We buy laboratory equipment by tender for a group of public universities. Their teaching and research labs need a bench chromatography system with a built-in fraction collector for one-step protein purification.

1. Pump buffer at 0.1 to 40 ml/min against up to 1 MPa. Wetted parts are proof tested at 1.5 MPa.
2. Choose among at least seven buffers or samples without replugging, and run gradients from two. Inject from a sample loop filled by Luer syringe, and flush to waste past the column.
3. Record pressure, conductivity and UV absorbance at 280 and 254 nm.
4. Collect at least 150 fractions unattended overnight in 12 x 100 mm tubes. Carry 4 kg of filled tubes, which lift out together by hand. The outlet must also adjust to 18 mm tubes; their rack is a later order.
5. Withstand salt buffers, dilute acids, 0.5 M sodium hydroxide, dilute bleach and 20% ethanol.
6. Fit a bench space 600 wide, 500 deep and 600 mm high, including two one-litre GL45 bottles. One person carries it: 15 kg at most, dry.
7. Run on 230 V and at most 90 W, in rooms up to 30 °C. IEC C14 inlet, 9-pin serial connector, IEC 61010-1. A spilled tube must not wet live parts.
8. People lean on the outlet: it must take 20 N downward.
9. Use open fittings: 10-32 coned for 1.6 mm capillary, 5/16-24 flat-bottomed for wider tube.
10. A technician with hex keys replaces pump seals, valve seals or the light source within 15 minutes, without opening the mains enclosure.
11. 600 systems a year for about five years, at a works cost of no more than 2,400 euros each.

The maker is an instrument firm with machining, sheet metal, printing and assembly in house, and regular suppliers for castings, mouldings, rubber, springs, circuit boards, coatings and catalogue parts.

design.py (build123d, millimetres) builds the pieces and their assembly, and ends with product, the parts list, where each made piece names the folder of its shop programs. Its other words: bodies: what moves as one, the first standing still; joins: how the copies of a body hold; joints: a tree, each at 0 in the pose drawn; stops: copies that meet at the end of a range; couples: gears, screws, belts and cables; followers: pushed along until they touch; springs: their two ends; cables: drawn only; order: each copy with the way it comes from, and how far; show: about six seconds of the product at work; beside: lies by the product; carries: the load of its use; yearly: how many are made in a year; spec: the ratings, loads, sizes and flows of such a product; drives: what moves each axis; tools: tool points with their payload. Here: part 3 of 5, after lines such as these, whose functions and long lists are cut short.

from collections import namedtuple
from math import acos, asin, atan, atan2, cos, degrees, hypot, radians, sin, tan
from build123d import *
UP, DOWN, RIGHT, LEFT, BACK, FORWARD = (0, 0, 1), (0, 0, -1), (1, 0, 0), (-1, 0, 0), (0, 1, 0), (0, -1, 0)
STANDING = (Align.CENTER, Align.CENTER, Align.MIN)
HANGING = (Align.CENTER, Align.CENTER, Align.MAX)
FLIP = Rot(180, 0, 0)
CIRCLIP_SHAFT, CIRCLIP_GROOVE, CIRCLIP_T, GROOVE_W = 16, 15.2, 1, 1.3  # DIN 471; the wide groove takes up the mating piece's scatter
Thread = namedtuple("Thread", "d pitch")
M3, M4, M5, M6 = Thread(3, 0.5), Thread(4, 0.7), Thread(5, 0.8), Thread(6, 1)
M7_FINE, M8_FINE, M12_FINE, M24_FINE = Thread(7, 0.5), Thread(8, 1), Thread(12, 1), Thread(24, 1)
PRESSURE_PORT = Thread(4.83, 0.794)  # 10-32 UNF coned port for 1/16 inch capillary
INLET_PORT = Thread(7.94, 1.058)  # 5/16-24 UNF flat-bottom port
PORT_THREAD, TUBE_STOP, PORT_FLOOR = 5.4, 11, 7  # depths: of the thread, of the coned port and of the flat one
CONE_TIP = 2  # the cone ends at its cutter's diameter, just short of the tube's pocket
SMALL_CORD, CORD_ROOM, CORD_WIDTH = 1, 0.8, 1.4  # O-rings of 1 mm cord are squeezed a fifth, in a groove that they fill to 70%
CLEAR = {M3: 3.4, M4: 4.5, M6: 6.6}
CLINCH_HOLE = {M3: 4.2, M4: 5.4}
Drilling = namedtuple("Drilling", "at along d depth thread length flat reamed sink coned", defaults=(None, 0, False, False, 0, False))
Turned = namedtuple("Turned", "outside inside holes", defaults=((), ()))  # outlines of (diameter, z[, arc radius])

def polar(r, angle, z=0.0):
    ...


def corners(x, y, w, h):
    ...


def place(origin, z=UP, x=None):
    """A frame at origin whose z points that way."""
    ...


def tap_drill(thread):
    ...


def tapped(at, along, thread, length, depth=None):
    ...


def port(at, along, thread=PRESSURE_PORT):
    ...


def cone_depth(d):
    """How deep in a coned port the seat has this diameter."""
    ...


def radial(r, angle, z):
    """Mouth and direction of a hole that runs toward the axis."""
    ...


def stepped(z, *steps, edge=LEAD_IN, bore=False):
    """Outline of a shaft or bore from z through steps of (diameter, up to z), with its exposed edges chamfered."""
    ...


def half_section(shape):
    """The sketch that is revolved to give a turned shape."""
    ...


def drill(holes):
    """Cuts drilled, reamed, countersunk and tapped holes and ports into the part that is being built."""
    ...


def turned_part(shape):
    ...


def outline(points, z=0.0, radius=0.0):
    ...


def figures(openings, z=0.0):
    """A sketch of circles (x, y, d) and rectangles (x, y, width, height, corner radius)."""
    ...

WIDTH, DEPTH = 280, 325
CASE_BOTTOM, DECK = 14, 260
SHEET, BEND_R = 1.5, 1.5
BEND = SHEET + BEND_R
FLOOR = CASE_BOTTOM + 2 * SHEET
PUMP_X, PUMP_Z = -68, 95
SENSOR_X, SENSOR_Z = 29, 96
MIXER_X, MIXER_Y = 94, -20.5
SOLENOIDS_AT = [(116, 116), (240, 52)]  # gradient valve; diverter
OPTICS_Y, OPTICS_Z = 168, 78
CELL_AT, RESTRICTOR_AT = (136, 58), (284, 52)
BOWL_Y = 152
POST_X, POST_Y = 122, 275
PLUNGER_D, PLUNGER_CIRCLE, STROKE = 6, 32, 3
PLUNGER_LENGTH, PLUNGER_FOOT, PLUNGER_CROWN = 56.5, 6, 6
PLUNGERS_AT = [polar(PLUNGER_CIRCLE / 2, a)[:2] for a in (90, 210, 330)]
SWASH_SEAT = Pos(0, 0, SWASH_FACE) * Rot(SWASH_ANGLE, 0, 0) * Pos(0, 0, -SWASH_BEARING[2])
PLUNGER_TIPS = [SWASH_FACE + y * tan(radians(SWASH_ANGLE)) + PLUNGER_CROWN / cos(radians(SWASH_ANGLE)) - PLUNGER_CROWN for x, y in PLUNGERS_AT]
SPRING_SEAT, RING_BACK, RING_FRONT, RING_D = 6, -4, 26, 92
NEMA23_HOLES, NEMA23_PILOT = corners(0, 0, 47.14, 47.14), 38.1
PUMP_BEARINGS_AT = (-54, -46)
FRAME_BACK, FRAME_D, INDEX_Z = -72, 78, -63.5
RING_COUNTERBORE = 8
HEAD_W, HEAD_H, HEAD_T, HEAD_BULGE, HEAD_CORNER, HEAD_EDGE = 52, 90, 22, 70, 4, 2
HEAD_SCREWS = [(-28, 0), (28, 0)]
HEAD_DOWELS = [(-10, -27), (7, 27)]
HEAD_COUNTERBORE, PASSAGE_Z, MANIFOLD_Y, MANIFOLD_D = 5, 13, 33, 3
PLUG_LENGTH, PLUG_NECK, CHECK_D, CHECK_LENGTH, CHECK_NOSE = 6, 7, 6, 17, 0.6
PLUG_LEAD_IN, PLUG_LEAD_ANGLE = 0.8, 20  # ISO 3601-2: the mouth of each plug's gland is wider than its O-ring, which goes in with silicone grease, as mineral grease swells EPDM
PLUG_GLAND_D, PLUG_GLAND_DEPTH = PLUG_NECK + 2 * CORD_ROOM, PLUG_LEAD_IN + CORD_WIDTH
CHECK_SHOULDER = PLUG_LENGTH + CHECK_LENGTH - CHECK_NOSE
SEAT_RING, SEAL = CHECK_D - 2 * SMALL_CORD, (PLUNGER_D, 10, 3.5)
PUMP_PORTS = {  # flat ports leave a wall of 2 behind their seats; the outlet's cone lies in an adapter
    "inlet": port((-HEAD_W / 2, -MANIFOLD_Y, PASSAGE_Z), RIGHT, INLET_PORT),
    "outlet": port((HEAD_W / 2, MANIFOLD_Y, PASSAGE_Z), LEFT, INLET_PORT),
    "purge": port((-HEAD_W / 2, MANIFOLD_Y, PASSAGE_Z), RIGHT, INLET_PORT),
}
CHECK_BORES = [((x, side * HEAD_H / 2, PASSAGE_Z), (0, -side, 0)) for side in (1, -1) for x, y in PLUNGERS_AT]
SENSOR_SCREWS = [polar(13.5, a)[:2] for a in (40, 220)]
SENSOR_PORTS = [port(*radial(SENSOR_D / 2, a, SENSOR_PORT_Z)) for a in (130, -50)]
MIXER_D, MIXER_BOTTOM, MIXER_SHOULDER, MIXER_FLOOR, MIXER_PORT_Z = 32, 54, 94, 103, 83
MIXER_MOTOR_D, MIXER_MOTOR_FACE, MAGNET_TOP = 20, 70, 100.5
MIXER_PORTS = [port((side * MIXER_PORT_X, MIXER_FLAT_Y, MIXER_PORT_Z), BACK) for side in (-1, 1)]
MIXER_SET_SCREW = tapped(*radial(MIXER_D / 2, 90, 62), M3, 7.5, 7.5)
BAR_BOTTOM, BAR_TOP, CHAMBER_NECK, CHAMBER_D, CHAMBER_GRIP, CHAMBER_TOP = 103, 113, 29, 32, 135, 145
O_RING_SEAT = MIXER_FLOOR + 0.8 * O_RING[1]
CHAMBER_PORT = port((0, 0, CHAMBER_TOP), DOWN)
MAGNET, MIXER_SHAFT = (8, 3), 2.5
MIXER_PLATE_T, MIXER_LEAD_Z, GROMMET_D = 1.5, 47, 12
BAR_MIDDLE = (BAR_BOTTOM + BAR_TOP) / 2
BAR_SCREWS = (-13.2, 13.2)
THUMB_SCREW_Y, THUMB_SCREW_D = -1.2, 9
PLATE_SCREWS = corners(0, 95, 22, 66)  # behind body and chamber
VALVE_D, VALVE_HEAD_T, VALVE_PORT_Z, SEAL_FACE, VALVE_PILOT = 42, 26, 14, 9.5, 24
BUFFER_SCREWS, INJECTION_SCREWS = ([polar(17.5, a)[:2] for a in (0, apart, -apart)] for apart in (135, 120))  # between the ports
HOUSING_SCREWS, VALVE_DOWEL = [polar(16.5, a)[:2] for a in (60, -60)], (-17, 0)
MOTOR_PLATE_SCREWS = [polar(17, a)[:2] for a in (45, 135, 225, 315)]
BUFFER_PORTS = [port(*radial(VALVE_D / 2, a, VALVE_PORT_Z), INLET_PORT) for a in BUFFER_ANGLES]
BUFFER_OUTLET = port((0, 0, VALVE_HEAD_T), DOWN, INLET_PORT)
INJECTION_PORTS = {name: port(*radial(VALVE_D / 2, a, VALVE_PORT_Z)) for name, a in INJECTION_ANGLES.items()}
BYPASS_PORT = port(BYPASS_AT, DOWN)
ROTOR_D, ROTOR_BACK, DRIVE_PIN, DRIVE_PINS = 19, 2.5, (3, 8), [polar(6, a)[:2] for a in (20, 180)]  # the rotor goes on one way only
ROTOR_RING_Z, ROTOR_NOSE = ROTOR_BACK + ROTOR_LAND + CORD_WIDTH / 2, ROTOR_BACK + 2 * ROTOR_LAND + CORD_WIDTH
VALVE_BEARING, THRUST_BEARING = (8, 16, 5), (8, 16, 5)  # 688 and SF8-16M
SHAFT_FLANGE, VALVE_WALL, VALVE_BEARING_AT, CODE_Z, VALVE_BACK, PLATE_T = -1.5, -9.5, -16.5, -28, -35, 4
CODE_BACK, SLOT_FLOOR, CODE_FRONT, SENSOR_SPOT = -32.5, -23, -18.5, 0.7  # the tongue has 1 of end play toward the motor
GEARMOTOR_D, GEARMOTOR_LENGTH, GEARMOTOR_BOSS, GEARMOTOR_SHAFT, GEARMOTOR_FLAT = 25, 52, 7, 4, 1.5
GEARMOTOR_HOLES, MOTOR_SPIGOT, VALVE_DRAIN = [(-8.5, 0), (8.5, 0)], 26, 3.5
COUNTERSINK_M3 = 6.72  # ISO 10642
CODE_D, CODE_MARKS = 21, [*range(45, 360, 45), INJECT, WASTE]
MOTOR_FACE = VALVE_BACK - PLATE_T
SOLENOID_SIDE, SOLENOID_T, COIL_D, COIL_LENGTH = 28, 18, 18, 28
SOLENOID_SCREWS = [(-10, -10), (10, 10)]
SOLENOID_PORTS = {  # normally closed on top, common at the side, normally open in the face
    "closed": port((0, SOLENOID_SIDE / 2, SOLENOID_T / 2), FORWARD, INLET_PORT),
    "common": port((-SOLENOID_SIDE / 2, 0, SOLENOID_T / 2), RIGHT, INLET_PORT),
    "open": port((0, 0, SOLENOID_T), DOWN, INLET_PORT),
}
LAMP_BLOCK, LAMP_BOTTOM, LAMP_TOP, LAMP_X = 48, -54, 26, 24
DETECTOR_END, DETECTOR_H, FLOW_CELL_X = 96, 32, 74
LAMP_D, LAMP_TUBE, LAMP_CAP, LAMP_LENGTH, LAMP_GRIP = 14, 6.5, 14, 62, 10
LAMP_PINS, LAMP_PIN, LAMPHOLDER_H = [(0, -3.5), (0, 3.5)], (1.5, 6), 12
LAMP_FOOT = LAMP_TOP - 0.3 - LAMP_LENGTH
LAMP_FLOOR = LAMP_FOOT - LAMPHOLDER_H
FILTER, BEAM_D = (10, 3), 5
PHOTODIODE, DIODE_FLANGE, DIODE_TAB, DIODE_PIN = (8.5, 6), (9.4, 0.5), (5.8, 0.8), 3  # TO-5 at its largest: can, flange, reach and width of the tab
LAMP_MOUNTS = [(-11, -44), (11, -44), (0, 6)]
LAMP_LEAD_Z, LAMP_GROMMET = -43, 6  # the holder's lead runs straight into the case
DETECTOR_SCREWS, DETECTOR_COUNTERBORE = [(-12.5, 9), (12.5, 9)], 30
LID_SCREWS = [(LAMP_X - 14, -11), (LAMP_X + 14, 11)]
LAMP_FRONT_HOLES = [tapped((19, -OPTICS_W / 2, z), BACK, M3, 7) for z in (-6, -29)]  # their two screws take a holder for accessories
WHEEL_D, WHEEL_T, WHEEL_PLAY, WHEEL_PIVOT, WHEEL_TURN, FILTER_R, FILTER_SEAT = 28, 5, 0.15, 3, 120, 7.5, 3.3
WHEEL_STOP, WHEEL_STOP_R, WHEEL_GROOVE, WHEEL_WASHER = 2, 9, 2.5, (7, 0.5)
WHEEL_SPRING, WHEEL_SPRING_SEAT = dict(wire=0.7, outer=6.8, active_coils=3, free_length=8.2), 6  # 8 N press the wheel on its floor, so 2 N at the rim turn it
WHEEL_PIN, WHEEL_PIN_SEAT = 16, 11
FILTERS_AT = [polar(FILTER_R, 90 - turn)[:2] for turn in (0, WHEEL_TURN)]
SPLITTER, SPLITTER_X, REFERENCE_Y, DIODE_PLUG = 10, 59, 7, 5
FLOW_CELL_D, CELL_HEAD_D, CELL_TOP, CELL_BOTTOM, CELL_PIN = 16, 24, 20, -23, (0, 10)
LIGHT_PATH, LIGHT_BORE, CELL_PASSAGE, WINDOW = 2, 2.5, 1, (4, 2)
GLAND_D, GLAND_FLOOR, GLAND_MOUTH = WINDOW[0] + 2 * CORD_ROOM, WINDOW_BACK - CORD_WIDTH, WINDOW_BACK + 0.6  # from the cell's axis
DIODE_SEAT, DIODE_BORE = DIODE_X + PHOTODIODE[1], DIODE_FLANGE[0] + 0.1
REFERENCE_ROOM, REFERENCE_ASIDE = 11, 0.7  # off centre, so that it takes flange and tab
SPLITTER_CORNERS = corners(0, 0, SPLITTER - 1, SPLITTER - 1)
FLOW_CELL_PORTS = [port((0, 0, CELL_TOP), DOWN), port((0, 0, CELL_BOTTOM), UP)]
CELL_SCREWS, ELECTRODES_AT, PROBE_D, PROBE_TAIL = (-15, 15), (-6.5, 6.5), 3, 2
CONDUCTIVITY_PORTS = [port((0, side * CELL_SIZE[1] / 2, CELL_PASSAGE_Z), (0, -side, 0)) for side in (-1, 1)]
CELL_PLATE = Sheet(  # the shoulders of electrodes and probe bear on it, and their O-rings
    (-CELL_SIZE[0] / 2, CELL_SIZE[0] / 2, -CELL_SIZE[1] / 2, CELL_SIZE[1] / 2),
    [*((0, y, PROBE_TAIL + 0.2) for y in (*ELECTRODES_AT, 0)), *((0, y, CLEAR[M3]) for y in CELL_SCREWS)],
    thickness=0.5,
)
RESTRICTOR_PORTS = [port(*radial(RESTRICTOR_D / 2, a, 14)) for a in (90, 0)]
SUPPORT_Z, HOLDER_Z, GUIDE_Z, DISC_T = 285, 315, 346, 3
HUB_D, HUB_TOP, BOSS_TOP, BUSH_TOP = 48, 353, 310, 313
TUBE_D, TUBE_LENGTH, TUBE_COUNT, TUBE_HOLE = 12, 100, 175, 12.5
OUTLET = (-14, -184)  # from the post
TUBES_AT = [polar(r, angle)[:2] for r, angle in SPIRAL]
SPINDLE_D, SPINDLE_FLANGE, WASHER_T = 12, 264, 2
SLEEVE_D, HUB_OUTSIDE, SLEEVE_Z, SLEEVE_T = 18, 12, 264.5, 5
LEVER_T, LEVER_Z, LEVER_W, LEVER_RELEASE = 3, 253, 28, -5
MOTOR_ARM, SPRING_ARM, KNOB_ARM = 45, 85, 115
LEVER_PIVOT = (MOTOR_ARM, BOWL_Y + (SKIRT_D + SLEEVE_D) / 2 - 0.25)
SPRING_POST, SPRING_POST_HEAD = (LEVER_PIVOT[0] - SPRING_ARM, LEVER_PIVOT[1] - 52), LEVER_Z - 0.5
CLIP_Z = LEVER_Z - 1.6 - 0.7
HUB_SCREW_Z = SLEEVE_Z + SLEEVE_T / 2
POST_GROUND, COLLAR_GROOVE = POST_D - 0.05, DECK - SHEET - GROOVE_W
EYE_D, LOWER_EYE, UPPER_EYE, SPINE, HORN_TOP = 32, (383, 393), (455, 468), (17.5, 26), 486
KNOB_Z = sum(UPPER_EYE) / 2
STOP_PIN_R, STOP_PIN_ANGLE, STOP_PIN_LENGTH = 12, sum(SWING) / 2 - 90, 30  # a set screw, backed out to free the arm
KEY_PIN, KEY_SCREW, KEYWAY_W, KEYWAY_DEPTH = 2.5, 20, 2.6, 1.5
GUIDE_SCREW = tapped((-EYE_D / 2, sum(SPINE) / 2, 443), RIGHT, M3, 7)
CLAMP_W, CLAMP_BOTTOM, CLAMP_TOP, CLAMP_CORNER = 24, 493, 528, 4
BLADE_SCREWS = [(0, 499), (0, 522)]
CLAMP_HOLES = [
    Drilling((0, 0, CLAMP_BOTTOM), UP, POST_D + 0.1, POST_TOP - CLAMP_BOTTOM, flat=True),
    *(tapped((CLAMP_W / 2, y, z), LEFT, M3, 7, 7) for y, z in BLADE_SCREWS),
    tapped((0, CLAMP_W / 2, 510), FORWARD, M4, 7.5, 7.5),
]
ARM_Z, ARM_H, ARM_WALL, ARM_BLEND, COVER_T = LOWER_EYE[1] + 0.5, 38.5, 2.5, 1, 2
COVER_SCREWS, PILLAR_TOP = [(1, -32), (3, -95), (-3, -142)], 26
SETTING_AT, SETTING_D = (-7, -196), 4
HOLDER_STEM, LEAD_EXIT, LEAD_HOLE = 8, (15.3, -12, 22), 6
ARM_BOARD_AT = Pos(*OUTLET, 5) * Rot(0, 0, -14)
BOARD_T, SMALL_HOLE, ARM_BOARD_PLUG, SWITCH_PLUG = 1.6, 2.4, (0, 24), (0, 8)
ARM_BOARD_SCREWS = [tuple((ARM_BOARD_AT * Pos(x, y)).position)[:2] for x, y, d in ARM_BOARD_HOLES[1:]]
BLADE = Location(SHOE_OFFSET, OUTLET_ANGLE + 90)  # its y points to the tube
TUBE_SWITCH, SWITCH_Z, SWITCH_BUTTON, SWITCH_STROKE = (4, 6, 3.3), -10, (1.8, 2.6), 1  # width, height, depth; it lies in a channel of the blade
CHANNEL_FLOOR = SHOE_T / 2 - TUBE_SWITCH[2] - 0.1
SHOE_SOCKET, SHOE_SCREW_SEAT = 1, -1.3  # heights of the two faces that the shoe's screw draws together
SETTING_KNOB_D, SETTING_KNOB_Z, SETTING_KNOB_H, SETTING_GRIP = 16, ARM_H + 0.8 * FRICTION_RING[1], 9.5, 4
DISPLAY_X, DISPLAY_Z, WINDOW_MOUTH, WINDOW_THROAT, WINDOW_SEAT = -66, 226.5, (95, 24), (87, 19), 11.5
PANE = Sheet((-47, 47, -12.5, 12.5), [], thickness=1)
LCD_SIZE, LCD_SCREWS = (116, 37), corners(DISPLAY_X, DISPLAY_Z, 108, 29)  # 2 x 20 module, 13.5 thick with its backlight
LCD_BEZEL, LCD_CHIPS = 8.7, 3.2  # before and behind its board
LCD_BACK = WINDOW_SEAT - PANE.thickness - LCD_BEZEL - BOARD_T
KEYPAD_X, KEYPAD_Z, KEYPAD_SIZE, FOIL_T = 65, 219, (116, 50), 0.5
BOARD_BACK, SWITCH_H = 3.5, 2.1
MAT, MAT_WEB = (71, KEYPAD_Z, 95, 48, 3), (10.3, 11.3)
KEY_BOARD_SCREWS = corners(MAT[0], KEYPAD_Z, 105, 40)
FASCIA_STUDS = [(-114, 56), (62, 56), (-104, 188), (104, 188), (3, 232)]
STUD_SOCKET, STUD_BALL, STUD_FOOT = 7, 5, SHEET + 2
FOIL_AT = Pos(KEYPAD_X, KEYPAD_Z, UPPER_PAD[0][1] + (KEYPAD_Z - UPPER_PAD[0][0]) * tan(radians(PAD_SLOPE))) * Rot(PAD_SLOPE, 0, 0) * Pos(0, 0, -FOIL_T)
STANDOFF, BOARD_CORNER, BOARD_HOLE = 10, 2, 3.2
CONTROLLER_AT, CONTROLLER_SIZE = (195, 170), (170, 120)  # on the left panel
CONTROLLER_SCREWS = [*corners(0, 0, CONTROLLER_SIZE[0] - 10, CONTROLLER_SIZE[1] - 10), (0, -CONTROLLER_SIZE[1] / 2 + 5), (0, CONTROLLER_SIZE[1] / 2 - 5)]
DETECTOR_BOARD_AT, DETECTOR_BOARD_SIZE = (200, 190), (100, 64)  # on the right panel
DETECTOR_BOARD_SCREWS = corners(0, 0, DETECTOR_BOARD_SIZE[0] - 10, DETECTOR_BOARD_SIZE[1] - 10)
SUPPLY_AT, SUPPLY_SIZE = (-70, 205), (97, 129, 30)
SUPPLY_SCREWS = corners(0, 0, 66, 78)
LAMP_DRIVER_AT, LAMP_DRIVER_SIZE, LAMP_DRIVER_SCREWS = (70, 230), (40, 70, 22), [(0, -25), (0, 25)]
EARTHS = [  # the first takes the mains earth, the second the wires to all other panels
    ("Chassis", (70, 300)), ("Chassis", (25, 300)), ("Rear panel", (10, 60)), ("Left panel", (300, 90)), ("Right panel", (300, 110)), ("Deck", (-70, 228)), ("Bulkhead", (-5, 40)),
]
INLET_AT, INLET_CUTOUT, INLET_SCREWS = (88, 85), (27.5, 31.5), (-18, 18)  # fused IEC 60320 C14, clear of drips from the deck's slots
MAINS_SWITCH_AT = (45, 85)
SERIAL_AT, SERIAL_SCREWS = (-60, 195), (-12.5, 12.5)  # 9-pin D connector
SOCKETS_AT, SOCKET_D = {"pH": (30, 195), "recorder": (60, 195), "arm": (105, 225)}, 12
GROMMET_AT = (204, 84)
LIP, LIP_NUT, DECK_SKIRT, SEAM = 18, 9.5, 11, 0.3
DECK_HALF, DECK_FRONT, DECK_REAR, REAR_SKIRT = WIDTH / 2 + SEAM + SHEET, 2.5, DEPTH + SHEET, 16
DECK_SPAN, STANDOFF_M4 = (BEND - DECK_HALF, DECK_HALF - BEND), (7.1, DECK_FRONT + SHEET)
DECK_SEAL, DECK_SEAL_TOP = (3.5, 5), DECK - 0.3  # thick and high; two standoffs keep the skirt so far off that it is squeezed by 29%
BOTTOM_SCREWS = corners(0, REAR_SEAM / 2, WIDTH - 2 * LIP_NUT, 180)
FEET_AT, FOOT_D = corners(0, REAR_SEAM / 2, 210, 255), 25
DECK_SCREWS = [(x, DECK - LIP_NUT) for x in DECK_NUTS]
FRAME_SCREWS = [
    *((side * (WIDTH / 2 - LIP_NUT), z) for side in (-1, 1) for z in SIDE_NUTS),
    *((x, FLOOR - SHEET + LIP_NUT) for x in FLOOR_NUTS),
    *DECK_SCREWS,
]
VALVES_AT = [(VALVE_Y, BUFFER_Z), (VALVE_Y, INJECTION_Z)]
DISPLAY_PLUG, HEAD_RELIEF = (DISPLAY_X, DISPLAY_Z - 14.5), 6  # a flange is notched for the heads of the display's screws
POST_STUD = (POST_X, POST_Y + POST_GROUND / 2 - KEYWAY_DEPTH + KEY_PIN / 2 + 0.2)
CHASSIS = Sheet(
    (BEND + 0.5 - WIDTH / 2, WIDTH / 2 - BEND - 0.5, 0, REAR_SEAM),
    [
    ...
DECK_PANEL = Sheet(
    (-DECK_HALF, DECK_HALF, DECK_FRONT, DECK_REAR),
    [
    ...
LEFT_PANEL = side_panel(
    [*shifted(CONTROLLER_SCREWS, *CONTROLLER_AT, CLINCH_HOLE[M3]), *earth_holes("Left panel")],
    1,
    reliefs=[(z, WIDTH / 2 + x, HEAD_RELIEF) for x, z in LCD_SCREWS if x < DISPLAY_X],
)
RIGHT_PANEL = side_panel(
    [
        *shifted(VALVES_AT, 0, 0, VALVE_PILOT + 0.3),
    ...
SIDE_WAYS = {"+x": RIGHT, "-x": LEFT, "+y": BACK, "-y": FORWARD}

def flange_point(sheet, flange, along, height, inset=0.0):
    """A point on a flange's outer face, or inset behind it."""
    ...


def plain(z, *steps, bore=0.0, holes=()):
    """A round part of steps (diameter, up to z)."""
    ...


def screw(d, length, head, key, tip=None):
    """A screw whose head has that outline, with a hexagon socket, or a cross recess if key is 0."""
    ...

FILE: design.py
def countersunk_screw(length):
    return screw(M3.d, length, [(M3.d, (M3.d - COUNTERSINK_M3) / 2), (COUNTERSINK_M3, 0)], 2)


def set_screw(d, length):
    return screw(d, length, [(d, 0)], d / 2)


def tapping_screw(d, length):
    return screw(d, length, [(d, 0), (1.9 * d, 0), (1.9 * d, 0.48 * d), (1.25 * d, 0.83 * d)], 0, [(0.2 * d, -length), (d, 0.8 * d - length)])


def hex_nut(d, flats, height):
    with BuildPart() as nut:
        with BuildSketch():
            RegularPolygon(flats / 2, 6, major_radius=False)
        extrude(amount=height)
        Hole(d / 2)
    return nut.part


def e_clip():
    with BuildPart() as clip:
        add(plain(0, (11, 0.7), bore=5))
        extrude(figures([(4, 0, 8, 4.1, 0)]), 0.7, mode=Mode.SUBTRACT)
    return clip.part


def circlip():
    with BuildPart() as clip:
        with BuildSketch():
            Circle(CIRCLIP_GROOVE / 2 + 2.2)
            with Locations((CIRCLIP_GROOVE / 2 + 1.6, 0)):
                RectangleRounded(4, 8.4, 1.5)
            Circle(CIRCLIP_GROOVE / 2, mode=Mode.SUBTRACT)
            add(figures([(CIRCLIP_GROOVE / 2, 0, 10, 1.4, 0), *((CIRCLIP_GROOVE / 2 + 1.8, y, 1.7) for y in (-2.4, 2.4))]), mode=Mode.SUBTRACT)
        extrude(amount=CIRCLIP_T)
    return clip.part


def o_ring(bore, cord):
    with BuildPart() as ring:
        Torus((bore + cord) / 2, cord / 2)
    return ring.part


def fluted(part, d, count, flute, low, high):
    with BuildPart() as grip:
        add(part)
        extrude(figures([(*polar(d / 2 + 0.2 * flute, 360 * k / count)[:2], flute) for k in range(count)], low), high - low, mode=Mode.SUBTRACT)
    return grip.part


FITTING_TOP, ADAPTER_TOP = {PRESSURE_PORT: 12, INLET_PORT: 13}, 9
ADAPTER_PORTS = {kind: port((0, 0, ADAPTER_TOP), DOWN, kind) for kind in FITTING_TOP}


def fitting_stem(thread):
    """The thread and the nose, which a port's cone closes on the capillary; or the ferrule, which seals on a port's flat bottom."""
    nose = tap_drill(thread) - 0.2
    tip = [(d, -cone_depth(d)) for d in (CONE_TIP + 0.2, nose)] if thread == PRESSURE_PORT else [(nose - 1, -PORT_FLOOR), (nose, 0.5 - PORT_FLOOR)]
    return [*tip, (nose, 0.6 - PORT_THREAD), (thread.d, 0.6 - PORT_THREAD)]


def fitting(thread, head, bore):
    top, stem = FITTING_TOP[thread], fitting_stem(thread)
    shape = Turned([*stem, (thread.d, 2), (head - 1, 2), (head, 3), (head, top - 4), (head - 3.5, top)], [(bore, stem[0][1]), (bore, top)])
    return fluted(turned_part(shape), head, 8, 1.6, 2, top)


def adapter(thread, bore):
    """It screws into a flat-bottom port and has a port for this thread."""
    outside = [*fitting_stem(INLET_PORT), (INLET_PORT.d, 1), (12, 1), (12, ADAPTER_TOP - 0.6), (10.8, ADAPTER_TOP)]
    return fluted(turned_part(Turned(outside, [(bore, -PORT_FLOOR), (bore, ADAPTER_TOP)], [ADAPTER_PORTS[thread]])), 12, 12, 1.2, 1, ADAPTER_TOP)


def fill_port():
    stem = fitting_stem(PRESSURE_PORT)
    return turned_part(Turned([*stem, (PRESSURE_PORT.d, 2), (10, 2), (10, 10), (6.5, 12), (6.5, 28)], stepped(stem[0][1], (0.9, 20), (4.2, 28), edge=0)))


def d_shaft(d, flat, low, high):
    with BuildPart() as shaft:
        add(plain(low, (d, high)))
        extrude(figures([(0, flat + 1, d, 2, 0)], 4), high, mode=Mode.SUBTRACT)
    return shaft.part


def pump_motor():
    with BuildPart() as motor:
        extrude(figures([(0, 0, 56.4, 56.4, 4)]), -56)
        extrude(figures([(1.08 * x, 1.08 * y, 13, 13, 4) for x, y in NEMA23_HOLES], -5), -51, mode=Mode.SUBTRACT)
        Cylinder(NEMA23_PILOT / 2, 1.6, align=STANDING)
        drill([*(Drilling((x, y, 0), DOWN, 5, 5, flat=True) for x, y in NEMA23_HOLES), Drilling((0, 0, 1.6), DOWN, 6.4, 46.6, flat=True)])
    return motor.part


GEARMOTOR_THREADS = [tapped((x, y, 0), DOWN, M3, 4.5) for x, y in GEARMOTOR_HOLES]


def gearmotor():
    shaft_room = Drilling((0, 0, 2.5), DOWN, GEARMOTOR_SHAFT + 0.05, 17.5, flat=True)
    return plain(-GEARMOTOR_LENGTH, (GEARMOTOR_D - 0.6, -24), (GEARMOTOR_D, 0), (GEARMOTOR_BOSS, 2.5), holes=[*GEARMOTOR_THREADS, shaft_room])


SOLENOID_THREADS = [*SOLENOID_PORTS.values(), *(tapped((x, y, 0), UP, M3, 6) for x, y in SOLENOID_SCREWS)]
ARMATURE = (-20, -4, 1)  # from, to, stroke


def solenoid_valve():
    with BuildPart() as valve:
        extrude(figures([(0, 0, SOLENOID_SIDE, SOLENOID_SIDE, 3)]), SOLENOID_T)
        Cylinder(COIL_D / 2, COIL_LENGTH, align=HANGING)
        drill([*SOLENOID_THREADS, Drilling((0, 0, ARMATURE[0]), UP, 6.1, ARMATURE[1] - ARMATURE[0] + ARMATURE[2], flat=True)])
    return valve.part


def plunger():
    sag = PLUNGER_CROWN - (PLUNGER_CROWN**2 - 16) ** 0.5
    foot = [(0, 0), (8, sag, PLUNGER_CROWN), (8, 3), (10, 3), (10, PLUNGER_FOOT)]
    return turned_part(Turned([*foot, (PLUNGER_D, PLUNGER_FOOT), (PLUNGER_D, PLUNGER_LENGTH - 0.6), (PLUNGER_D - 1, PLUNGER_LENGTH)]))


def check_valve():
    waist = HEAD_H / 2 - MANIFOLD_Y
    steps = [(SEAT_RING - 0.6, -CHECK_SHOULDER), (CHECK_D, -waist - 1.5), (4.4, -waist + 1.5), (CHECK_D, -PLUG_LENGTH)]
    return plain(-PLUG_LENGTH - CHECK_LENGTH, *steps, bore=2, holes=[Drilling(*radial(CHECK_D / 2, 0, -waist), 2.4, CHECK_D)])


def blanking_plug():
    with BuildPart() as plug:
        add(plain(-PLUG_LENGTH, (M8_FINE.d, -PLUG_GLAND_DEPTH), (PLUG_NECK, -PLUG_LEAD_IN), (PLUG_GLAND_D - 0.1, 0), (11, 2.5)))
        extrude(figures([(0, 0, 1.4, 12, 0)], 1.2), 2, mode=Mode.SUBTRACT)
    return plug.part


def stirrer():
    with BuildPart() as bar:
        Cylinder(1.5, 10, rotation=(0, 90, 0))
        fillet(bar.edges().filter_by(GeomType.CIRCLE), 1.2)
    return bar.part


def photodiode():
    """Its tab points to +x."""
    with BuildPart() as diode:
        add(plain(0, DIODE_FLANGE, PHOTODIODE))
        extrude(figures([(DIODE_TAB[0] / 2, 0, *DIODE_TAB, 0)]), DIODE_FLANGE[1])
        extrude(figures([(x, 0, 0.45) for x in (-2.54, 2.54)]), -DIODE_PIN)
    return diode.part


def lamp():
    with BuildPart() as tube:
        add(plain(0, (LAMP_D, LAMP_CAP), (LAMP_TUBE, LAMP_LENGTH - LAMP_CAP), (LAMP_D, LAMP_LENGTH)))
        extrude(figures([(x, y, LAMP_PIN[0]) for x, y in LAMP_PINS]), -LAMP_PIN[1])
    return tube.part


LAMPHOLDER_THREAD = tapped((0, 0, 0), UP, M3, 5.5, 5.5)


def lampholder():
    sockets = [Drilling((x, y, LAMPHOLDER_H), DOWN, LAMP_PIN[0], LAMP_PIN[1] + 0.5, flat=True) for x, y in LAMP_PINS]
    return plain(0, (LAMP_D, LAMPHOLDER_H), holes=[LAMPHOLDER_THREAD, *sockets])


def tube_switch():
    """Its z points to the tube from the face of the blade."""
    with BuildPart() as switch:
        Box(*TUBE_SWITCH, align=HANGING)
        drill([Drilling((0, 0, 0), DOWN, SWITCH_BUTTON[0] + 0.05, SWITCH_BUTTON[1], flat=True)])
    return switch.part


def switch_button():
    with BuildPart() as button:
        Cylinder(SWITCH_BUTTON[0] / 2, SWITCH_BUTTON[1], align=HANGING)
        fillet(button.edges().sort_by(Axis.Z)[-1], 0.8)
    return button.part


def corner_seal():
    """It fills the gap between two skirts of the deck, and is tooled flush. Its origin lies on the deck's top."""
    shape = Turned([(2 * BEND, -DECK_SKIRT), (2 * BEND, -BEND), (0, 0, BEND)], [(2 * BEND_R, -DECK_SKIRT), (2 * BEND_R, -BEND), (0, -BEND), (0, 0)])
    with BuildPart() as bead:
        revolve(half_section(shape), Axis.Z, 90)
    return bead.part


def ball_stud():
    """Its z points into the fascia from the foot of a boss."""
    waist = -STUD_FOOT - 1
    ball = [(0, waist - 4), (STUD_BALL, waist - 1.5, STUD_BALL / 2), (STUD_BALL - 1, waist), (STUD_BALL - 1, -1)]
    return turned_part(Turned([*ball, (6, -1), (6, 0), (2.9, 0), (2.9, 4), (0.6, 5.5)]))


def cable_tie():
    with BuildPart() as tie:
        add(plain(-1.25, (5.6, 1.25), bore=3.6))
        extrude(figures([(-4.2, 0, 4, 3.6, 0.5)], -2), 4)
        extrude(figures([(5, 0, 6, 1, 0)], -1.25), 2.5)
    return tie.part


def guide_screw():
    return fluted(plain(-6, (M3.d, 0), (6, 5), (THUMB_SCREW_D, 11)), THUMB_SCREW_D, 10, 1.4, 5, 11)


def star_knob():
    head = Turned([(4, 0), (M5.d, 0.5), (M5.d, 12), (18, 12), (20, 24), (36, 26), (38, 28), (38, 32), (20, 37, 16)])
    return fluted(turned_part(head), 39, 5, 13, 22, 38)


def thumb_screw():
    return fluted(turned_part(Turned([(3.1, 0), (M4.d, 0.5), (M4.d, 25), (THUMB_SCREW_D, 25), (THUMB_SCREW_D, 29)])), THUMB_SCREW_D, 10, 1.4, 25, 29)


COLUMN_CAP = (40, 54)
COLUMN_PORT = port((0, 0, COLUMN_CAP[1]), DOWN)


def column_body():
    stem = fitting_stem(PRESSURE_PORT)
    return turned_part(Turned([*stem, (PRESSURE_PORT.d, 1), (7, 1), (7, 12), (19, 13), (19, 15), (17, 15), (17, COLUMN_CAP[0])], [(1.6, stem[0][1]), (1.6, COLUMN_CAP[0])]))


def column_cap():
    cap = Turned(stepped(COLUMN_CAP[0], (21, COLUMN_CAP[1]), edge=1), stepped(COLUMN_CAP[0], (1.6, COLUMN_CAP[1]), edge=0), [COLUMN_PORT])
    return fluted(turned_part(cap), 21, 16, 1.6, *COLUMN_CAP)


def test_tube():
    r = TUBE_D / 2
    with BuildPart() as tube:
        Cylinder(r, TUBE_LENGTH, align=STANDING)
        fillet(tube.edges().sort_by(Axis.Z)[0], r - 1.5)
        offset(amount=-0.8, openings=tube.faces().sort_by(Axis.Z)[-1])
    return tube.part


BOTTLE_TOP, BOTTLE_FLOOR, GL45 = 225, 5, Thread(45, 4)


def bottle():
    outside = [(85, 0), (101, 8, 8), (101, 135), (84, 168, 60), (44, 192), (42, 197), (42, 204), (GL45.d, 205), (GL45.d, BOTTLE_TOP)]
    inside = [(0, 0), (0, BOTTLE_FLOOR), (86, BOTTLE_FLOOR), (95, 11), (95, 135), (91, 151), (79, 166), (37, 191), (33, 200), (33, BOTTLE_TOP)]
    return turned_part(Turned(outside, inside))


def bottle_cap():
    top = BOTTLE_TOP + 3
    cap = Turned([(54, 202), (54, 204), (52, 205), (52, top - 1.5), (49, top)], [(GL45.d, 202), (GL45.d, BOTTLE_TOP), (22, BOTTLE_TOP), (22, top)])
    return fluted(turned_part(cap), 52, 18, 3, 205, top)


def lcd_module():
    with BuildPart() as lcd:
        extrude(figures([(0, 0, *LCD_SIZE, 1)]), BOARD_T)
        extrude(figures([(0, 0, 97, 24, 0)], BOARD_T), LCD_BEZEL)
        extrude(figures([(0, 0, 90, 20, 0)]), -LCD_CHIPS)
        extrude(figures([(x - DISPLAY_X, y - DISPLAY_Z, 2.5) for x, y in LCD_SCREWS]), BOARD_T, mode=Mode.SUBTRACT)
        extrude(figures([(0, DISPLAY_PLUG[1] - DISPLAY_Z, 41, 5, 0)]), -8)
    return lcd.part


def closed_unit(size, screws):
    """A closed box that is screwed on from below, with a terminal step at its rear end."""
    with BuildPart() as unit:
        extrude(figures([(0, 0, *size[:2], 1.5)]), size[2])
        extrude(figures([(0, size[1] / 2, size[0] - 8, 24, 0)], size[2] - 10), 10, mode=Mode.SUBTRACT)
        drill(tapped((x, y, 0), UP, M3, 6) for x, y in screws)
    return unit.part


def mains_inlet():
    with BuildPart() as inlet:
        extrude(figures([(0, 0, 44, 35, 5)]), 3)
        extrude(figures([(0, 0, INLET_CUTOUT[0] - 0.4, INLET_CUTOUT[1] - 0.4, 2)]), -24)
        extrude(outline([(-12, -3), (12, -3), (12, 8), (7, 13), (-7, 13), (-12, 8)], 3), -17, mode=Mode.SUBTRACT)
        extrude(figures([(x, y, 2, 4, 0) for x, y in ((-7, 3), (7, 3), (0, 7))], -14), 15)
        extrude(figures([(0, -10, 22, 9, 1)], 3), 1)
        extrude(figures([(x, 0, CLEAR[M3]) for x in INLET_SCREWS]), 3, mode=Mode.SUBTRACT)
    return inlet.part


def rocker_switch():
    with BuildPart() as switch:
        Box(21, 15, 2, align=STANDING)
        Box(19, 12.7, 11, align=HANGING)
        Box(7.8, 4.8, 17.1, align=HANGING)
        with BuildSketch(Plane.XZ):
            Polygon((-8.3, 2), (8.3, 2), (8.3, 5.1), (-8.3, 3), align=None)
        extrude(amount=5, both=True)
    return switch.part


SERIAL_THREADS = [tapped((x, 0, -SHEET), DOWN, M3, 4) for x in SERIAL_SCREWS]

def serial_socket():
    with BuildPart() as socket:
        extrude(figures([(0, 0, 31, 12.5, 1)], -SHEET), -4)
        extrude(outline([(-7.5, -4), (7.5, -4), (8.5, 4), (-8.5, 4)], -12, 1.5), 17)
        drill(SERIAL_THREADS)
    return socket.part


def jack_screw():
    with BuildPart() as post:
        add(hex_nut(2.3, 4.75, 4.8))
        Cylinder(M3.d / 2, 5, align=HANGING)
    return post.part


def panel_socket():
    return plain(-14, (SOCKET_D, 0), (15, 3), holes=[Drilling((0, 0, 3), DOWN, 8, 9, flat=True)])


# ---------------------------------------------------------------- Where each copy stands

ORIGIN = Location()
FRONT = place((0, 0, 0), FORWARD)
REAR = place((0, DEPTH, 0), FORWARD)
RIGHT_SIDE, LEFT_SIDE = place((WIDTH / 2, 0, 0), RIGHT), place((-WIDTH / 2, 0, 0), RIGHT)
BASE, TOP = Pos(0, 0, FLOOR - SHEET), Pos(0, 0, DECK)
PUMP = FRONT * Pos(PUMP_X, PUMP_Z)
HEAD = PUMP * Pos(0, 0, RING_FRONT)
SENSOR = FRONT * Pos(SENSOR_X, SENSOR_Z, SHEET)
MIXER = Pos(MIXER_X, MIXER_Y)
VALVES = BUFFER, INJECTION = [RIGHT_SIDE * Pos(*at) for at in VALVES_AT]
SOLENOIDS = GRADIENT, DIVERTER = [RIGHT_SIDE * Pos(*at) for at in SOLENOIDS_AT]
OPTICS = Pos(WIDTH / 2, OPTICS_Y, OPTICS_Z)
UV_CELL = OPTICS * Pos(FLOW_CELL_X, 0)
WINDOWS = [UV_CELL * place((0, 0, 0), side) for side in (LEFT, RIGHT)]
WHEEL = OPTICS * place((LAMP_BLOCK + WHEEL_PLAY, 0, -FILTER_R), RIGHT)
DIODES = [OPTICS * place((DIODE_SEAT, 0, 0), LEFT, (0, *SPLITTER_CORNERS[0])), OPTICS * place((SPLITTER_X, REFERENCE_Y + PHOTODIODE[1], 0), FORWARD)]
WHEEL_SPRING_AT = OPTICS * place((LAMP_BLOCK - WHEEL_SPRING_SEAT, 0, -FILTER_R), RIGHT)
LAMP_BONDS = [OPTICS * place((-SHEET, y, z), LEFT) for y, z in LAMP_MOUNTS]  # toothed washers earth the housing and its lid
COLUMN = UV_CELL * Pos(0, 0, CELL_TOP)
LOOP_TIE = place((148, 61, 231), FORWARD)  # it binds the two turns of the sample loop
CELL, RESTRICTOR = RIGHT_SIDE * Pos(*CELL_AT, CELL_PLATE.thickness), RIGHT_SIDE * Pos(*RESTRICTOR_AT)
BOWL, POST_AXIS, LEVER = Pos(0, BOWL_Y), Pos(POST_X, POST_Y), Pos(*LEVER_PIVOT, LEVER_Z)
DRIVE = Pos(LEVER_PIVOT[0] - MOTOR_ARM, LEVER_PIVOT[1])
ARM = POST_AXIS * Pos(0, 0, ARM_Z)
SETTING = ARM * Pos(*SETTING_AT)
SWITCH = SETTING * BLADE * place((0, CHANNEL_FLOOR + TUBE_SWITCH[2], SWITCH_Z), BACK)
PLUGS = [HEAD * place(at, -Vector(along)) for at, along in CHECK_BORES]
CONTROLLER = LEFT_SIDE * Pos(*CONTROLLER_AT, STANDOFF)
DETECTOR_BOARD = RIGHT_SIDE * Pos(*DETECTOR_BOARD_AT, -STANDOFF) * Rot(0, 180, 0)
KEY_BOARD = FRONT * Pos(MAT[0], KEYPAD_Z, BOARD_BACK)
SUPPLY, LAMP_DRIVER = Pos(*SUPPLY_AT, FLOOR), Pos(*LAMP_DRIVER_AT, FLOOR)
INLET, MAINS_SWITCH, SERIAL = (place((x, DEPTH, z), BACK, LEFT) for x, z in (INLET_AT, MAINS_SWITCH_AT, SERIAL_AT))
SOCKETS = {name: place((x, DEPTH, z), BACK, LEFT) for name, (x, z) in SOCKETS_AT.items()}
OUTER_FACES = {
    "Chassis": (BASE, ORIGIN), "Rear panel": (REAR, ORIGIN), "Left panel": (LEFT_SIDE, ORIGIN),
    "Right panel": (RIGHT_SIDE, FLIP), "Deck": (TOP, FLIP), "Bulkhead": (FRONT * Pos(0, 0, SHEET), FLIP),
}
EARTH_STUDS = [OUTER_FACES[panel][0] * Pos(*at) * OUTER_FACES[panel][1] for panel, at in EARTHS]
FOLDED = {"Chassis": (BASE, CHASSIS), "Deck": (TOP, DECK_PANEL), "Left panel": (LEFT_SIDE, LEFT_PANEL), "Right panel": (RIGHT_SIDE, RIGHT_PANEL)}


def on(frame, points, z=0.0, turn=ORIGIN):
    return [frame * Pos(*point[:2], z) * turn for point in points]


def mouth(frame, hole, out=0.0):
    """A frame on the mouth of a hole, pointing out of it."""
    return frame * place(hole.at, -Vector(hole.along)) * Pos(0, 0, out)


def toward_axis(frame, r, z):
    return frame * place((0, r, z), BACK)


FLANGE_NUTS = [
    (name, frame * place(flange_point(sheet, flange, along, height, SHEET), -Vector(SIDE_WAYS[flange.side])))
    for name, (frame, sheet) in FOLDED.items() for flange in sheet.flanges for along, height, d in flange.holes if d == CLINCH_HOLE[M4]
] + [("Chassis", at) for at in on(BASE, BOTTOM_SCREWS + FEET_AT, SHEET)] + [("Rear panel", at) for at in on(REAR, DECK_SCREWS, SHEET)]
CAPILLARY_FITTINGS = {
    "pump": mouth(HEAD, PUMP_PORTS["outlet"], ADAPTER_TOP), "sensor in": mouth(SENSOR, SENSOR_PORTS[0]), "sensor out": mouth(SENSOR, SENSOR_PORTS[1]),
    "mixer in": mouth(MIXER, MIXER_PORTS[0]), "mixer out": mouth(MIXER, CHAMBER_PORT),
    **{f"valve {name}": mouth(INJECTION, hole) for name, hole in INJECTION_PORTS.items() if name != "syringe"}, "valve bypass": mouth(INJECTION, BYPASS_PORT),
    "column": mouth(COLUMN, COLUMN_PORT), "uv out": mouth(UV_CELL, FLOW_CELL_PORTS[1]),
    "cell in": mouth(CELL, CONDUCTIVITY_PORTS[0]), "cell out": mouth(CELL, CONDUCTIVITY_PORTS[1]),
    "restrictor in": mouth(RESTRICTOR, RESTRICTOR_PORTS[0]), "restrictor out": mouth(RESTRICTOR, RESTRICTOR_PORTS[1]),
    **{f"diverter {name}": mouth(DIVERTER, hole, ADAPTER_TOP) for name, hole in SOLENOID_PORTS.items()},
}
INLET_FITTINGS = {
    "pump in": mouth(HEAD, PUMP_PORTS["inlet"], ADAPTER_TOP), "buffer in": mouth(BUFFER, BUFFER_PORTS[0]), "buffer out": mouth(BUFFER, BUFFER_OUTLET),
    **{f"gradient {name}": mouth(GRADIENT, hole) for name, hole in SOLENOID_PORTS.items()},
}
TUBE_OF = {"Inlet fitting": 3.2, "Bottle fitting": 2}
SPRING_PLACES = [PUMP * Pos(x, y, tip + PLUNGER_FOOT) for (x, y), tip in zip(PLUNGERS_AT, PLUNGER_TIPS)]
LEVER_SPRING_START = Vector(SPRING_POST[0], SPRING_POST[1] + M3.d / 2, LEVER_Z + LEVER_T / 2)


def fitting_for(name):
    return "Bottle fitting" if name in ("buffer in", "gradient closed") else "Inlet fitting"


AT = {
    "Chassis": [BASE], "Deck": [TOP], "Left panel": [LEFT_SIDE], "Right panel": [RIGHT_SIDE], "Bulkhead": [FRONT], "Rear panel": [REAR],
    "Clinch nut": [at for name, at in FLANGE_NUTS],
    "Case screw": [
        *on(FRONT, FRAME_SCREWS, SHEET), *(REAR * Pos(*at, -SHEET * (at in DECK_SCREWS)) * FLIP for at in FRAME_SCREWS), *on(ORIGIN, BOTTOM_SCREWS, CASE_BOTTOM, FLIP),
    ],
    "Deck standoff": on(FRONT, DECK_SCREWS, -STANDOFF_M4[1]), "Deck seal": [Pos(0, 0, DECK_SEAL_TOP)],
    "Corner seal": [
        TOP * Pos(*at) * Rot(0, 0, turn)
        for at, turn in zip(corners(0, (DECK_FRONT + DECK_REAR) / 2, 2 * (DECK_HALF - BEND), DECK_REAR - DECK_FRONT - 2 * BEND), (180, 270, 90, 0))
    ],
    "Foot": on(ORIGIN, FEET_AT), "Foot screw": on(BASE, FEET_AT, -6, FLIP),
    "Fascia": [FRONT], "Fascia stud": on(FRONT, FASCIA_STUDS, STUD_FOOT), "Stud socket": on(FRONT, FASCIA_STUDS),
    "Display pane": [FRONT * Pos(DISPLAY_X, DISPLAY_Z, WINDOW_SEAT - PANE.thickness)], "Display": [FRONT * Pos(DISPLAY_X, DISPLAY_Z, LCD_BACK)],
    "Keypad foil": [FRONT * FOIL_AT], "Key mat": [FRONT], "Key board": [KEY_BOARD],
    "Small screw": [*on(FRONT, LCD_SCREWS, LCD_BACK, FLIP), *on(FRONT, KEY_BOARD_SCREWS, BOARD_BACK, FLIP), *on(ARM, ARM_BOARD_SCREWS, ARM_BOARD_AT.position.Z + BOARD_T)],
    "Pump frame": [PUMP], "Pump ring": [PUMP], "Pump head": [HEAD], "Swash shaft": [PUMP], "Swash bearing": [PUMP * SWASH_SEAT], "Index collar": [PUMP],
    "Pump bearing inner": [PUMP * Pos(0, 0, z) for z in PUMP_BEARINGS_AT], "Pump bearing outer": [PUMP * Pos(0, 0, z) for z in PUMP_BEARINGS_AT],
    "Pump motor": [PUMP * Pos(0, 0, FRAME_BACK)], "Pump motor shaft": [PUMP * Pos(0, 0, FRAME_BACK)],
    "Pump motor screw": on(PUMP, NEMA23_HOLES, FRAME_BACK - 5, FLIP), "Collar screw": [toward_axis(PUMP, 2.7 + 12, INDEX_Z)],
    "Plunger": [PUMP * Pos(x, y, tip) for (x, y), tip in zip(PLUNGERS_AT, PLUNGER_TIPS)],
    "Upper plunger spring": SPRING_PLACES[:1], "Lower plunger spring": SPRING_PLACES[1:], "Plunger seal": on(HEAD, PLUNGERS_AT),
    "Outlet check valve": PLUGS[:3], "Inlet check valve": PLUGS[3:], "Head plug": PLUGS, "Head dowel": on(HEAD, HEAD_DOWELS, -6),
    "Seat ring": [at * Pos(0, 0, -CHECK_SHOULDER - CORD_ROOM / 2) for at in PLUGS], "Plug ring": [at * Pos(0, 0, CORD_WIDTH / 2 - PLUG_GLAND_DEPTH) for at in PLUGS],
    "Capillary adapter": [mouth(HEAD, PUMP_PORTS["outlet"]), *(mouth(DIVERTER, hole) for hole in SOLENOID_PORTS.values())], "Suction adapter": [mouth(HEAD, PUMP_PORTS["inlet"])], "Purge plug": [mouth(HEAD, PUMP_PORTS["purge"])],
    "Pump screw": [*on(PUMP, NEMA23_HOLES, RING_FRONT - RING_COUNTERBORE), *on(HEAD, HEAD_SCREWS, HEAD_T - HEAD_COUNTERBORE)],
    "Position sensor": [toward_axis(PUMP, 15.8, INDEX_Z), *(toward_axis(valve, CODE_D / 2 + 0.8, CODE_Z) for valve in VALVES)],
    "Sensor nut": [toward_axis(PUMP, FRAME_D / 2, INDEX_Z), *(toward_axis(valve, VALVE_D / 2 - SENSOR_SPOT, CODE_Z) for valve in VALVES)],
    "Sensor body": [SENSOR], "Pressure capsule": [SENSOR],
    "Unit screw": [*on(SENSOR, SENSOR_SCREWS, -SHEET, FLIP), *on(CELL, [(0, y) for y in CELL_SCREWS], -SHEET - CELL_PLATE.thickness, FLIP), LEVER * Pos(-KNOB_ARM, 0) * FLIP],
    "Plate screw": [*on(FRONT, [(MIXER_X + x, BAR_MIDDLE) for x in BAR_SCREWS], SHEET, FLIP), *on(FRONT * Pos(MIXER_X, 0), PLATE_SCREWS, SHEET + MIXER_PLATE_T)],
    "Plate nut": on(FRONT * Pos(MIXER_X, 0), PLATE_SCREWS, 0, FLIP),
    "Mixer plate": [FRONT * Pos(MIXER_X, 0, SHEET)], "Mixer bar": [MIXER], "Mixer body": [MIXER], "Mixer chamber": [MIXER],
    "Mixer seal": [MIXER * Pos(0, 0, (MIXER_FLOOR + O_RING_SEAT) / 2)], "Stirrer": [MIXER * Pos(0, 0, MIXER_FLOOR + 1.5)],
    "Mixer motor": [MIXER * Pos(0, 0, MIXER_MOTOR_FACE)], "Mixer motor shaft": [MIXER * Pos(0, 0, MIXER_MOTOR_FACE)],
    "Magnet holder": [MIXER], "Drive magnet": [MIXER * Pos(0, 0, MAGNET_TOP - MAGNET[1])], "Mixer motor screw": [mouth(MIXER, MIXER_SET_SCREW)],
    "Thumb screw": [MIXER * place((CHAMBER_NECK / 2, THUMB_SCREW_Y, BAR_MIDDLE), RIGHT)],
    "Buffer head": [BUFFER], "Buffer rotor": [BUFFER], "Injection head": [INJECTION], "Injection rotor": [INJECTION],
    "Rotor seal": [valve * Pos(0, 0, ROTOR_RING_Z) for valve in VALVES], "Valve housing": VALVES, "Valve shaft": VALVES, "Code disc": VALVES, "Motor plate": VALVES,
    "Drive pin": [at for valve in VALVES for at in on(valve, DRIVE_PINS, SHAFT_FLANGE)],
    "Thrust bearing": [valve * Pos(0, 0, SHAFT_FLANGE - THRUST_BEARING[2]) for valve in VALVES], "Disc springs": [valve * Pos(0, 0, VALVE_WALL) for valve in VALVES],
    "Valve bearing inner": [valve * Pos(0, 0, VALVE_BEARING_AT) for valve in VALVES], "Valve bearing outer": [valve * Pos(0, 0, VALVE_BEARING_AT) for valve in VALVES],
    "Valve motor": [valve * Pos(0, 0, MOTOR_FACE) for valve in VALVES], "Valve motor shaft": [valve * Pos(0, 0, MOTOR_FACE) for valve in VALVES],
    "Valve motor screw": [at for valve in VALVES for at in on(valve, GEARMOTOR_HOLES, VALVE_BACK + 1)],
    "Code disc screw": [toward_axis(valve, GEARMOTOR_FLAT + 8, CODE_Z) for valve in VALVES],
    "Motor plate screw": [at for valve in VALVES for at in on(valve, MOTOR_PLATE_SCREWS, MOTOR_FACE, FLIP)],
    "Housing screw": [at for valve in VALVES for at in on(valve, HOUSING_SCREWS)], "Valve dowel": [valve * Pos(*VALVE_DOWEL, -SHEET - 5) for valve in VALVES],
    "Valve washer": [*on(BUFFER, BUFFER_SCREWS, VALVE_HEAD_T), *on(INJECTION, INJECTION_SCREWS, VALVE_HEAD_T)],
    "Valve screw": [*on(BUFFER, BUFFER_SCREWS, VALVE_HEAD_T + 0.5), *on(INJECTION, INJECTION_SCREWS, VALVE_HEAD_T + 0.5)],
    "Solenoid valve": SOLENOIDS, "Solenoid armature": SOLENOIDS,
    "Lamp housing": [OPTICS], "Detector housing": [OPTICS], "Lamp": [OPTICS * Pos(LAMP_X, 0, LAMP_FOOT)], "Lamp lid": [OPTICS * Pos(0, 0, LAMP_TOP)],
    "Lampholder": [OPTICS * Pos(LAMP_X, 0, LAMP_FLOOR)], "Lampholder screw": [OPTICS * Pos(LAMP_X, 0, LAMP_BOTTOM) * FLIP],
    "Lamp grommet": [RIGHT_SIDE * Pos(OPTICS_Y, OPTICS_Z + LAMP_LEAD_Z)], "Lid washer": on(OPTICS, LID_SCREWS, LAMP_TOP + SHEET),
    "Filter wheel": [WHEEL], "Filter": on(WHEEL, FILTERS_AT[:1], FILTER_SEAT - FILTER[1]), "Second filter": on(WHEEL, FILTERS_AT[1:], FILTER_SEAT - FILTER[1]),
    "Wheel pivot": [WHEEL * Pos(0, 0, -WHEEL_PLAY - WHEEL_PIN_SEAT)], "Wheel stop": [WHEEL * Pos(0, -WHEEL_STOP_R, -4)],
    "Wheel spring": [WHEEL_SPRING_AT], "Wheel washer": [WHEEL * Pos(0, 0, -WHEEL_WASHER[1])],
    "Beam splitter": [OPTICS * Pos(SPLITTER_X, 0)], "Photodiode": DIODES, "Diode plug": [DIODES[1] * Pos(REFERENCE_ASIDE, 0)],
    "Detector screw": [OPTICS * place((DETECTOR_COUNTERBORE, y, z), LEFT) for y, z in DETECTOR_SCREWS],
    "Optics screw": [*(at * Pos(0, 0, 0.8) for at in LAMP_BONDS), RESTRICTOR * Pos(0, 0, -SHEET) * FLIP],
    "Flow cell": [UV_CELL], "Cell window": [at * Pos(0, 0, LIGHT_PATH / 2) for at in WINDOWS],
    "Window seal": [at * Pos(0, 0, GLAND_FLOOR + CORD_WIDTH / 2) for at in WINDOWS], "Window ring": WINDOWS,
    "Cell pin": [UV_CELL * Pos(*CELL_PIN, DETECTOR_H / 2 - 4)], "Lock nut": [UV_CELL * Pos(0, 0, -DETECTOR_H / 2) * FLIP],
    "Column": [COLUMN], "Column cap": [COLUMN],
    "Conductivity cell": [CELL], "Electrode": on(CELL, [(0, y) for y in ELECTRODES_AT]), "Temperature probe": [CELL],
    "Probe seal": on(CELL, [(0, y) for y in (*ELECTRODES_AT, 0)], CORD_WIDTH / 2),
    "Cell plate": [RIGHT_SIDE * Pos(*CELL_AT)], "Aperture": [OPTICS * place((0, 0, 0), RIGHT)], "Restrictor": [RESTRICTOR],
    "Capillary fitting": list(CAPILLARY_FITTINGS.values()),
    **{piece: [at for name, at in INLET_FITTINGS.items() if fitting_for(name) == piece] for piece in TUBE_OF},
    "Stop plug": [mouth(MIXER, MIXER_PORTS[1])], "Fill port": [mouth(INJECTION, INJECTION_PORTS["syringe"])], "Loop tie": [LOOP_TIE],
    "Spindle": [BOWL], "Spindle washer": [BOWL * Pos(0, 0, DECK - SHEET) * FLIP], "Spindle screw": [BOWL * Pos(0, 0, DECK - SHEET - 1.6) * FLIP],
    "Thrust washer": [BOWL * Pos(0, 0, SPINDLE_FLANGE)], "Bowl bush": [BOWL], "Bowl": [BOWL],
    "Circlip": [BOWL * Pos(0, 0, BOSS_TOP), POST_AXIS * Pos(0, 0, DECK - SHEET - CIRCLIP_T) * Rot(0, 0, 180)],
    "Tube support": [BOWL * Pos(0, 0, SUPPORT_Z)], "Tube holder": [BOWL * Pos(0, 0, HOLDER_Z)], "Tube guide": [BOWL * Pos(0, 0, GUIDE_Z)],
    "Test tube": on(BOWL, TUBES_AT, SUPPORT_Z + DISC_T),
    "Spill kerb": [TOP], "Drive lever": [LEVER], "Pivot stud": [Pos(*LEVER_PIVOT)], "Stud washer": [LEVER * FLIP], "Stud clip": [Pos(*LEVER_PIVOT, CLIP_Z)],
    "Spring post": [Pos(*SPRING_POST, SPRING_POST_HEAD) * FLIP], "Spring post nut": [Pos(*SPRING_POST, DECK - SHEET) * FLIP, Pos(*SPRING_POST, DECK)],
    "Lever knob": [LEVER * Pos(-KNOB_ARM, 0, LEVER_T)], "Lever spring": [place(LEVER_SPRING_START, BACK)],
    "Bowl motor": [DRIVE * Pos(0, 0, LEVER_Z)], "Bowl motor shaft": [DRIVE * Pos(0, 0, LEVER_Z)], "Bowl motor screw": on(DRIVE, GEARMOTOR_HOLES, LEVER_Z + LEVER_T),
    "Drive hub": [DRIVE], "Hub screw": [toward_axis(DRIVE, GEARMOTOR_FLAT + 4, HUB_SCREW_Z)], "Drive sleeve": [DRIVE * Pos(0, 0, SLEEVE_Z)],
    "Post": [POST_AXIS], "Post collar": [POST_AXIS], "Post screw": [BASE * POST_AXIS * FLIP], "Post stud": [BASE * Pos(*POST_STUD)],
    "Arm bracket": [POST_AXIS], "Lock knob": [POST_AXIS * place((POST_GROUND / 2, 0, KNOB_Z), RIGHT)],
    "Stop pin": [POST_AXIS * Pos(polar(STOP_PIN_R, STOP_PIN_ANGLE, LOWER_EYE[0])) * FLIP], "Guide screw": [mouth(POST_AXIS, GUIDE_SCREW)],
    "Key screw": [POST_AXIS * place((0, POST_GROUND / 2 - KEYWAY_DEPTH + 0.2, KNOB_Z), BACK)], "Tube switch": [SWITCH], "Switch button": [SWITCH],
    "Lead grommet": [ARM * place(LEAD_EXIT, RIGHT)],
    "Arm spring": [POST_AXIS * Rot(0, 0, 180)], "Arm": [ARM], "Arm cover": [ARM], "Arm bush": [POST_AXIS], "Cover screw": on(ARM, COVER_SCREWS, PILLAR_TOP - COVER_T, FLIP),
    "Arm board": [ARM * ARM_BOARD_AT], "Tubing holder": [ARM * Pos(*OUTLET)],
    "Setting spindle": [SETTING], "Sensor shoe": [SETTING], "Shoe screw": [SETTING * Pos(0, 0, SHOE_SCREW_SEAT) * FLIP], "Setting knob": [SETTING * Pos(0, 0, SETTING_KNOB_Z)],
    "Friction ring": [SETTING * Pos(0, 0, (ARM_H + SETTING_KNOB_Z) / 2)],
    "Holder clamp": [POST_AXIS], "Holder blade": [POST_AXIS * place((CLAMP_W / 2, 0, 0), RIGHT)],
    "Clamp screw": [mouth(POST_AXIS, CLAMP_HOLES[-1], POST_GROUND / 2 + 6 - CLAMP_W / 2)],
    "Controller board": [CONTROLLER], "Detector board": [DETECTOR_BOARD],
    "Standoff": [*on(CONTROLLER, CONTROLLER_SCREWS, -STANDOFF), *on(DETECTOR_BOARD, DETECTOR_BOARD_SCREWS, -STANDOFF)],
    "Board screw": [*on(CONTROLLER, CONTROLLER_SCREWS, BOARD_T), *on(DETECTOR_BOARD, DETECTOR_BOARD_SCREWS, BOARD_T)],
    "Button screw": [
        *on(SUPPLY, SUPPLY_SCREWS, -SHEET, FLIP), *on(LAMP_DRIVER, LAMP_DRIVER_SCREWS, -SHEET, FLIP),
        *(at for valve in SOLENOIDS for at in on(valve, SOLENOID_SCREWS, -SHEET, FLIP)), *on(OPTICS, LID_SCREWS, LAMP_TOP + SHEET + 0.4),
        TOP * Pos(*LEVER_PIVOT), *on(POST_AXIS * place((CLAMP_W / 2, 0, 0), RIGHT), BLADE_SCREWS, SHEET), *(mouth(OPTICS, hole) for hole in LAMP_FRONT_HOLES),
    ],
    "Power supply": [SUPPLY], "Lamp driver": [LAMP_DRIVER], "Grommet": [RIGHT_SIDE * Pos(*GROMMET_AT), FRONT * Pos(MIXER_X, MIXER_LEAD_Z, SHEET)],
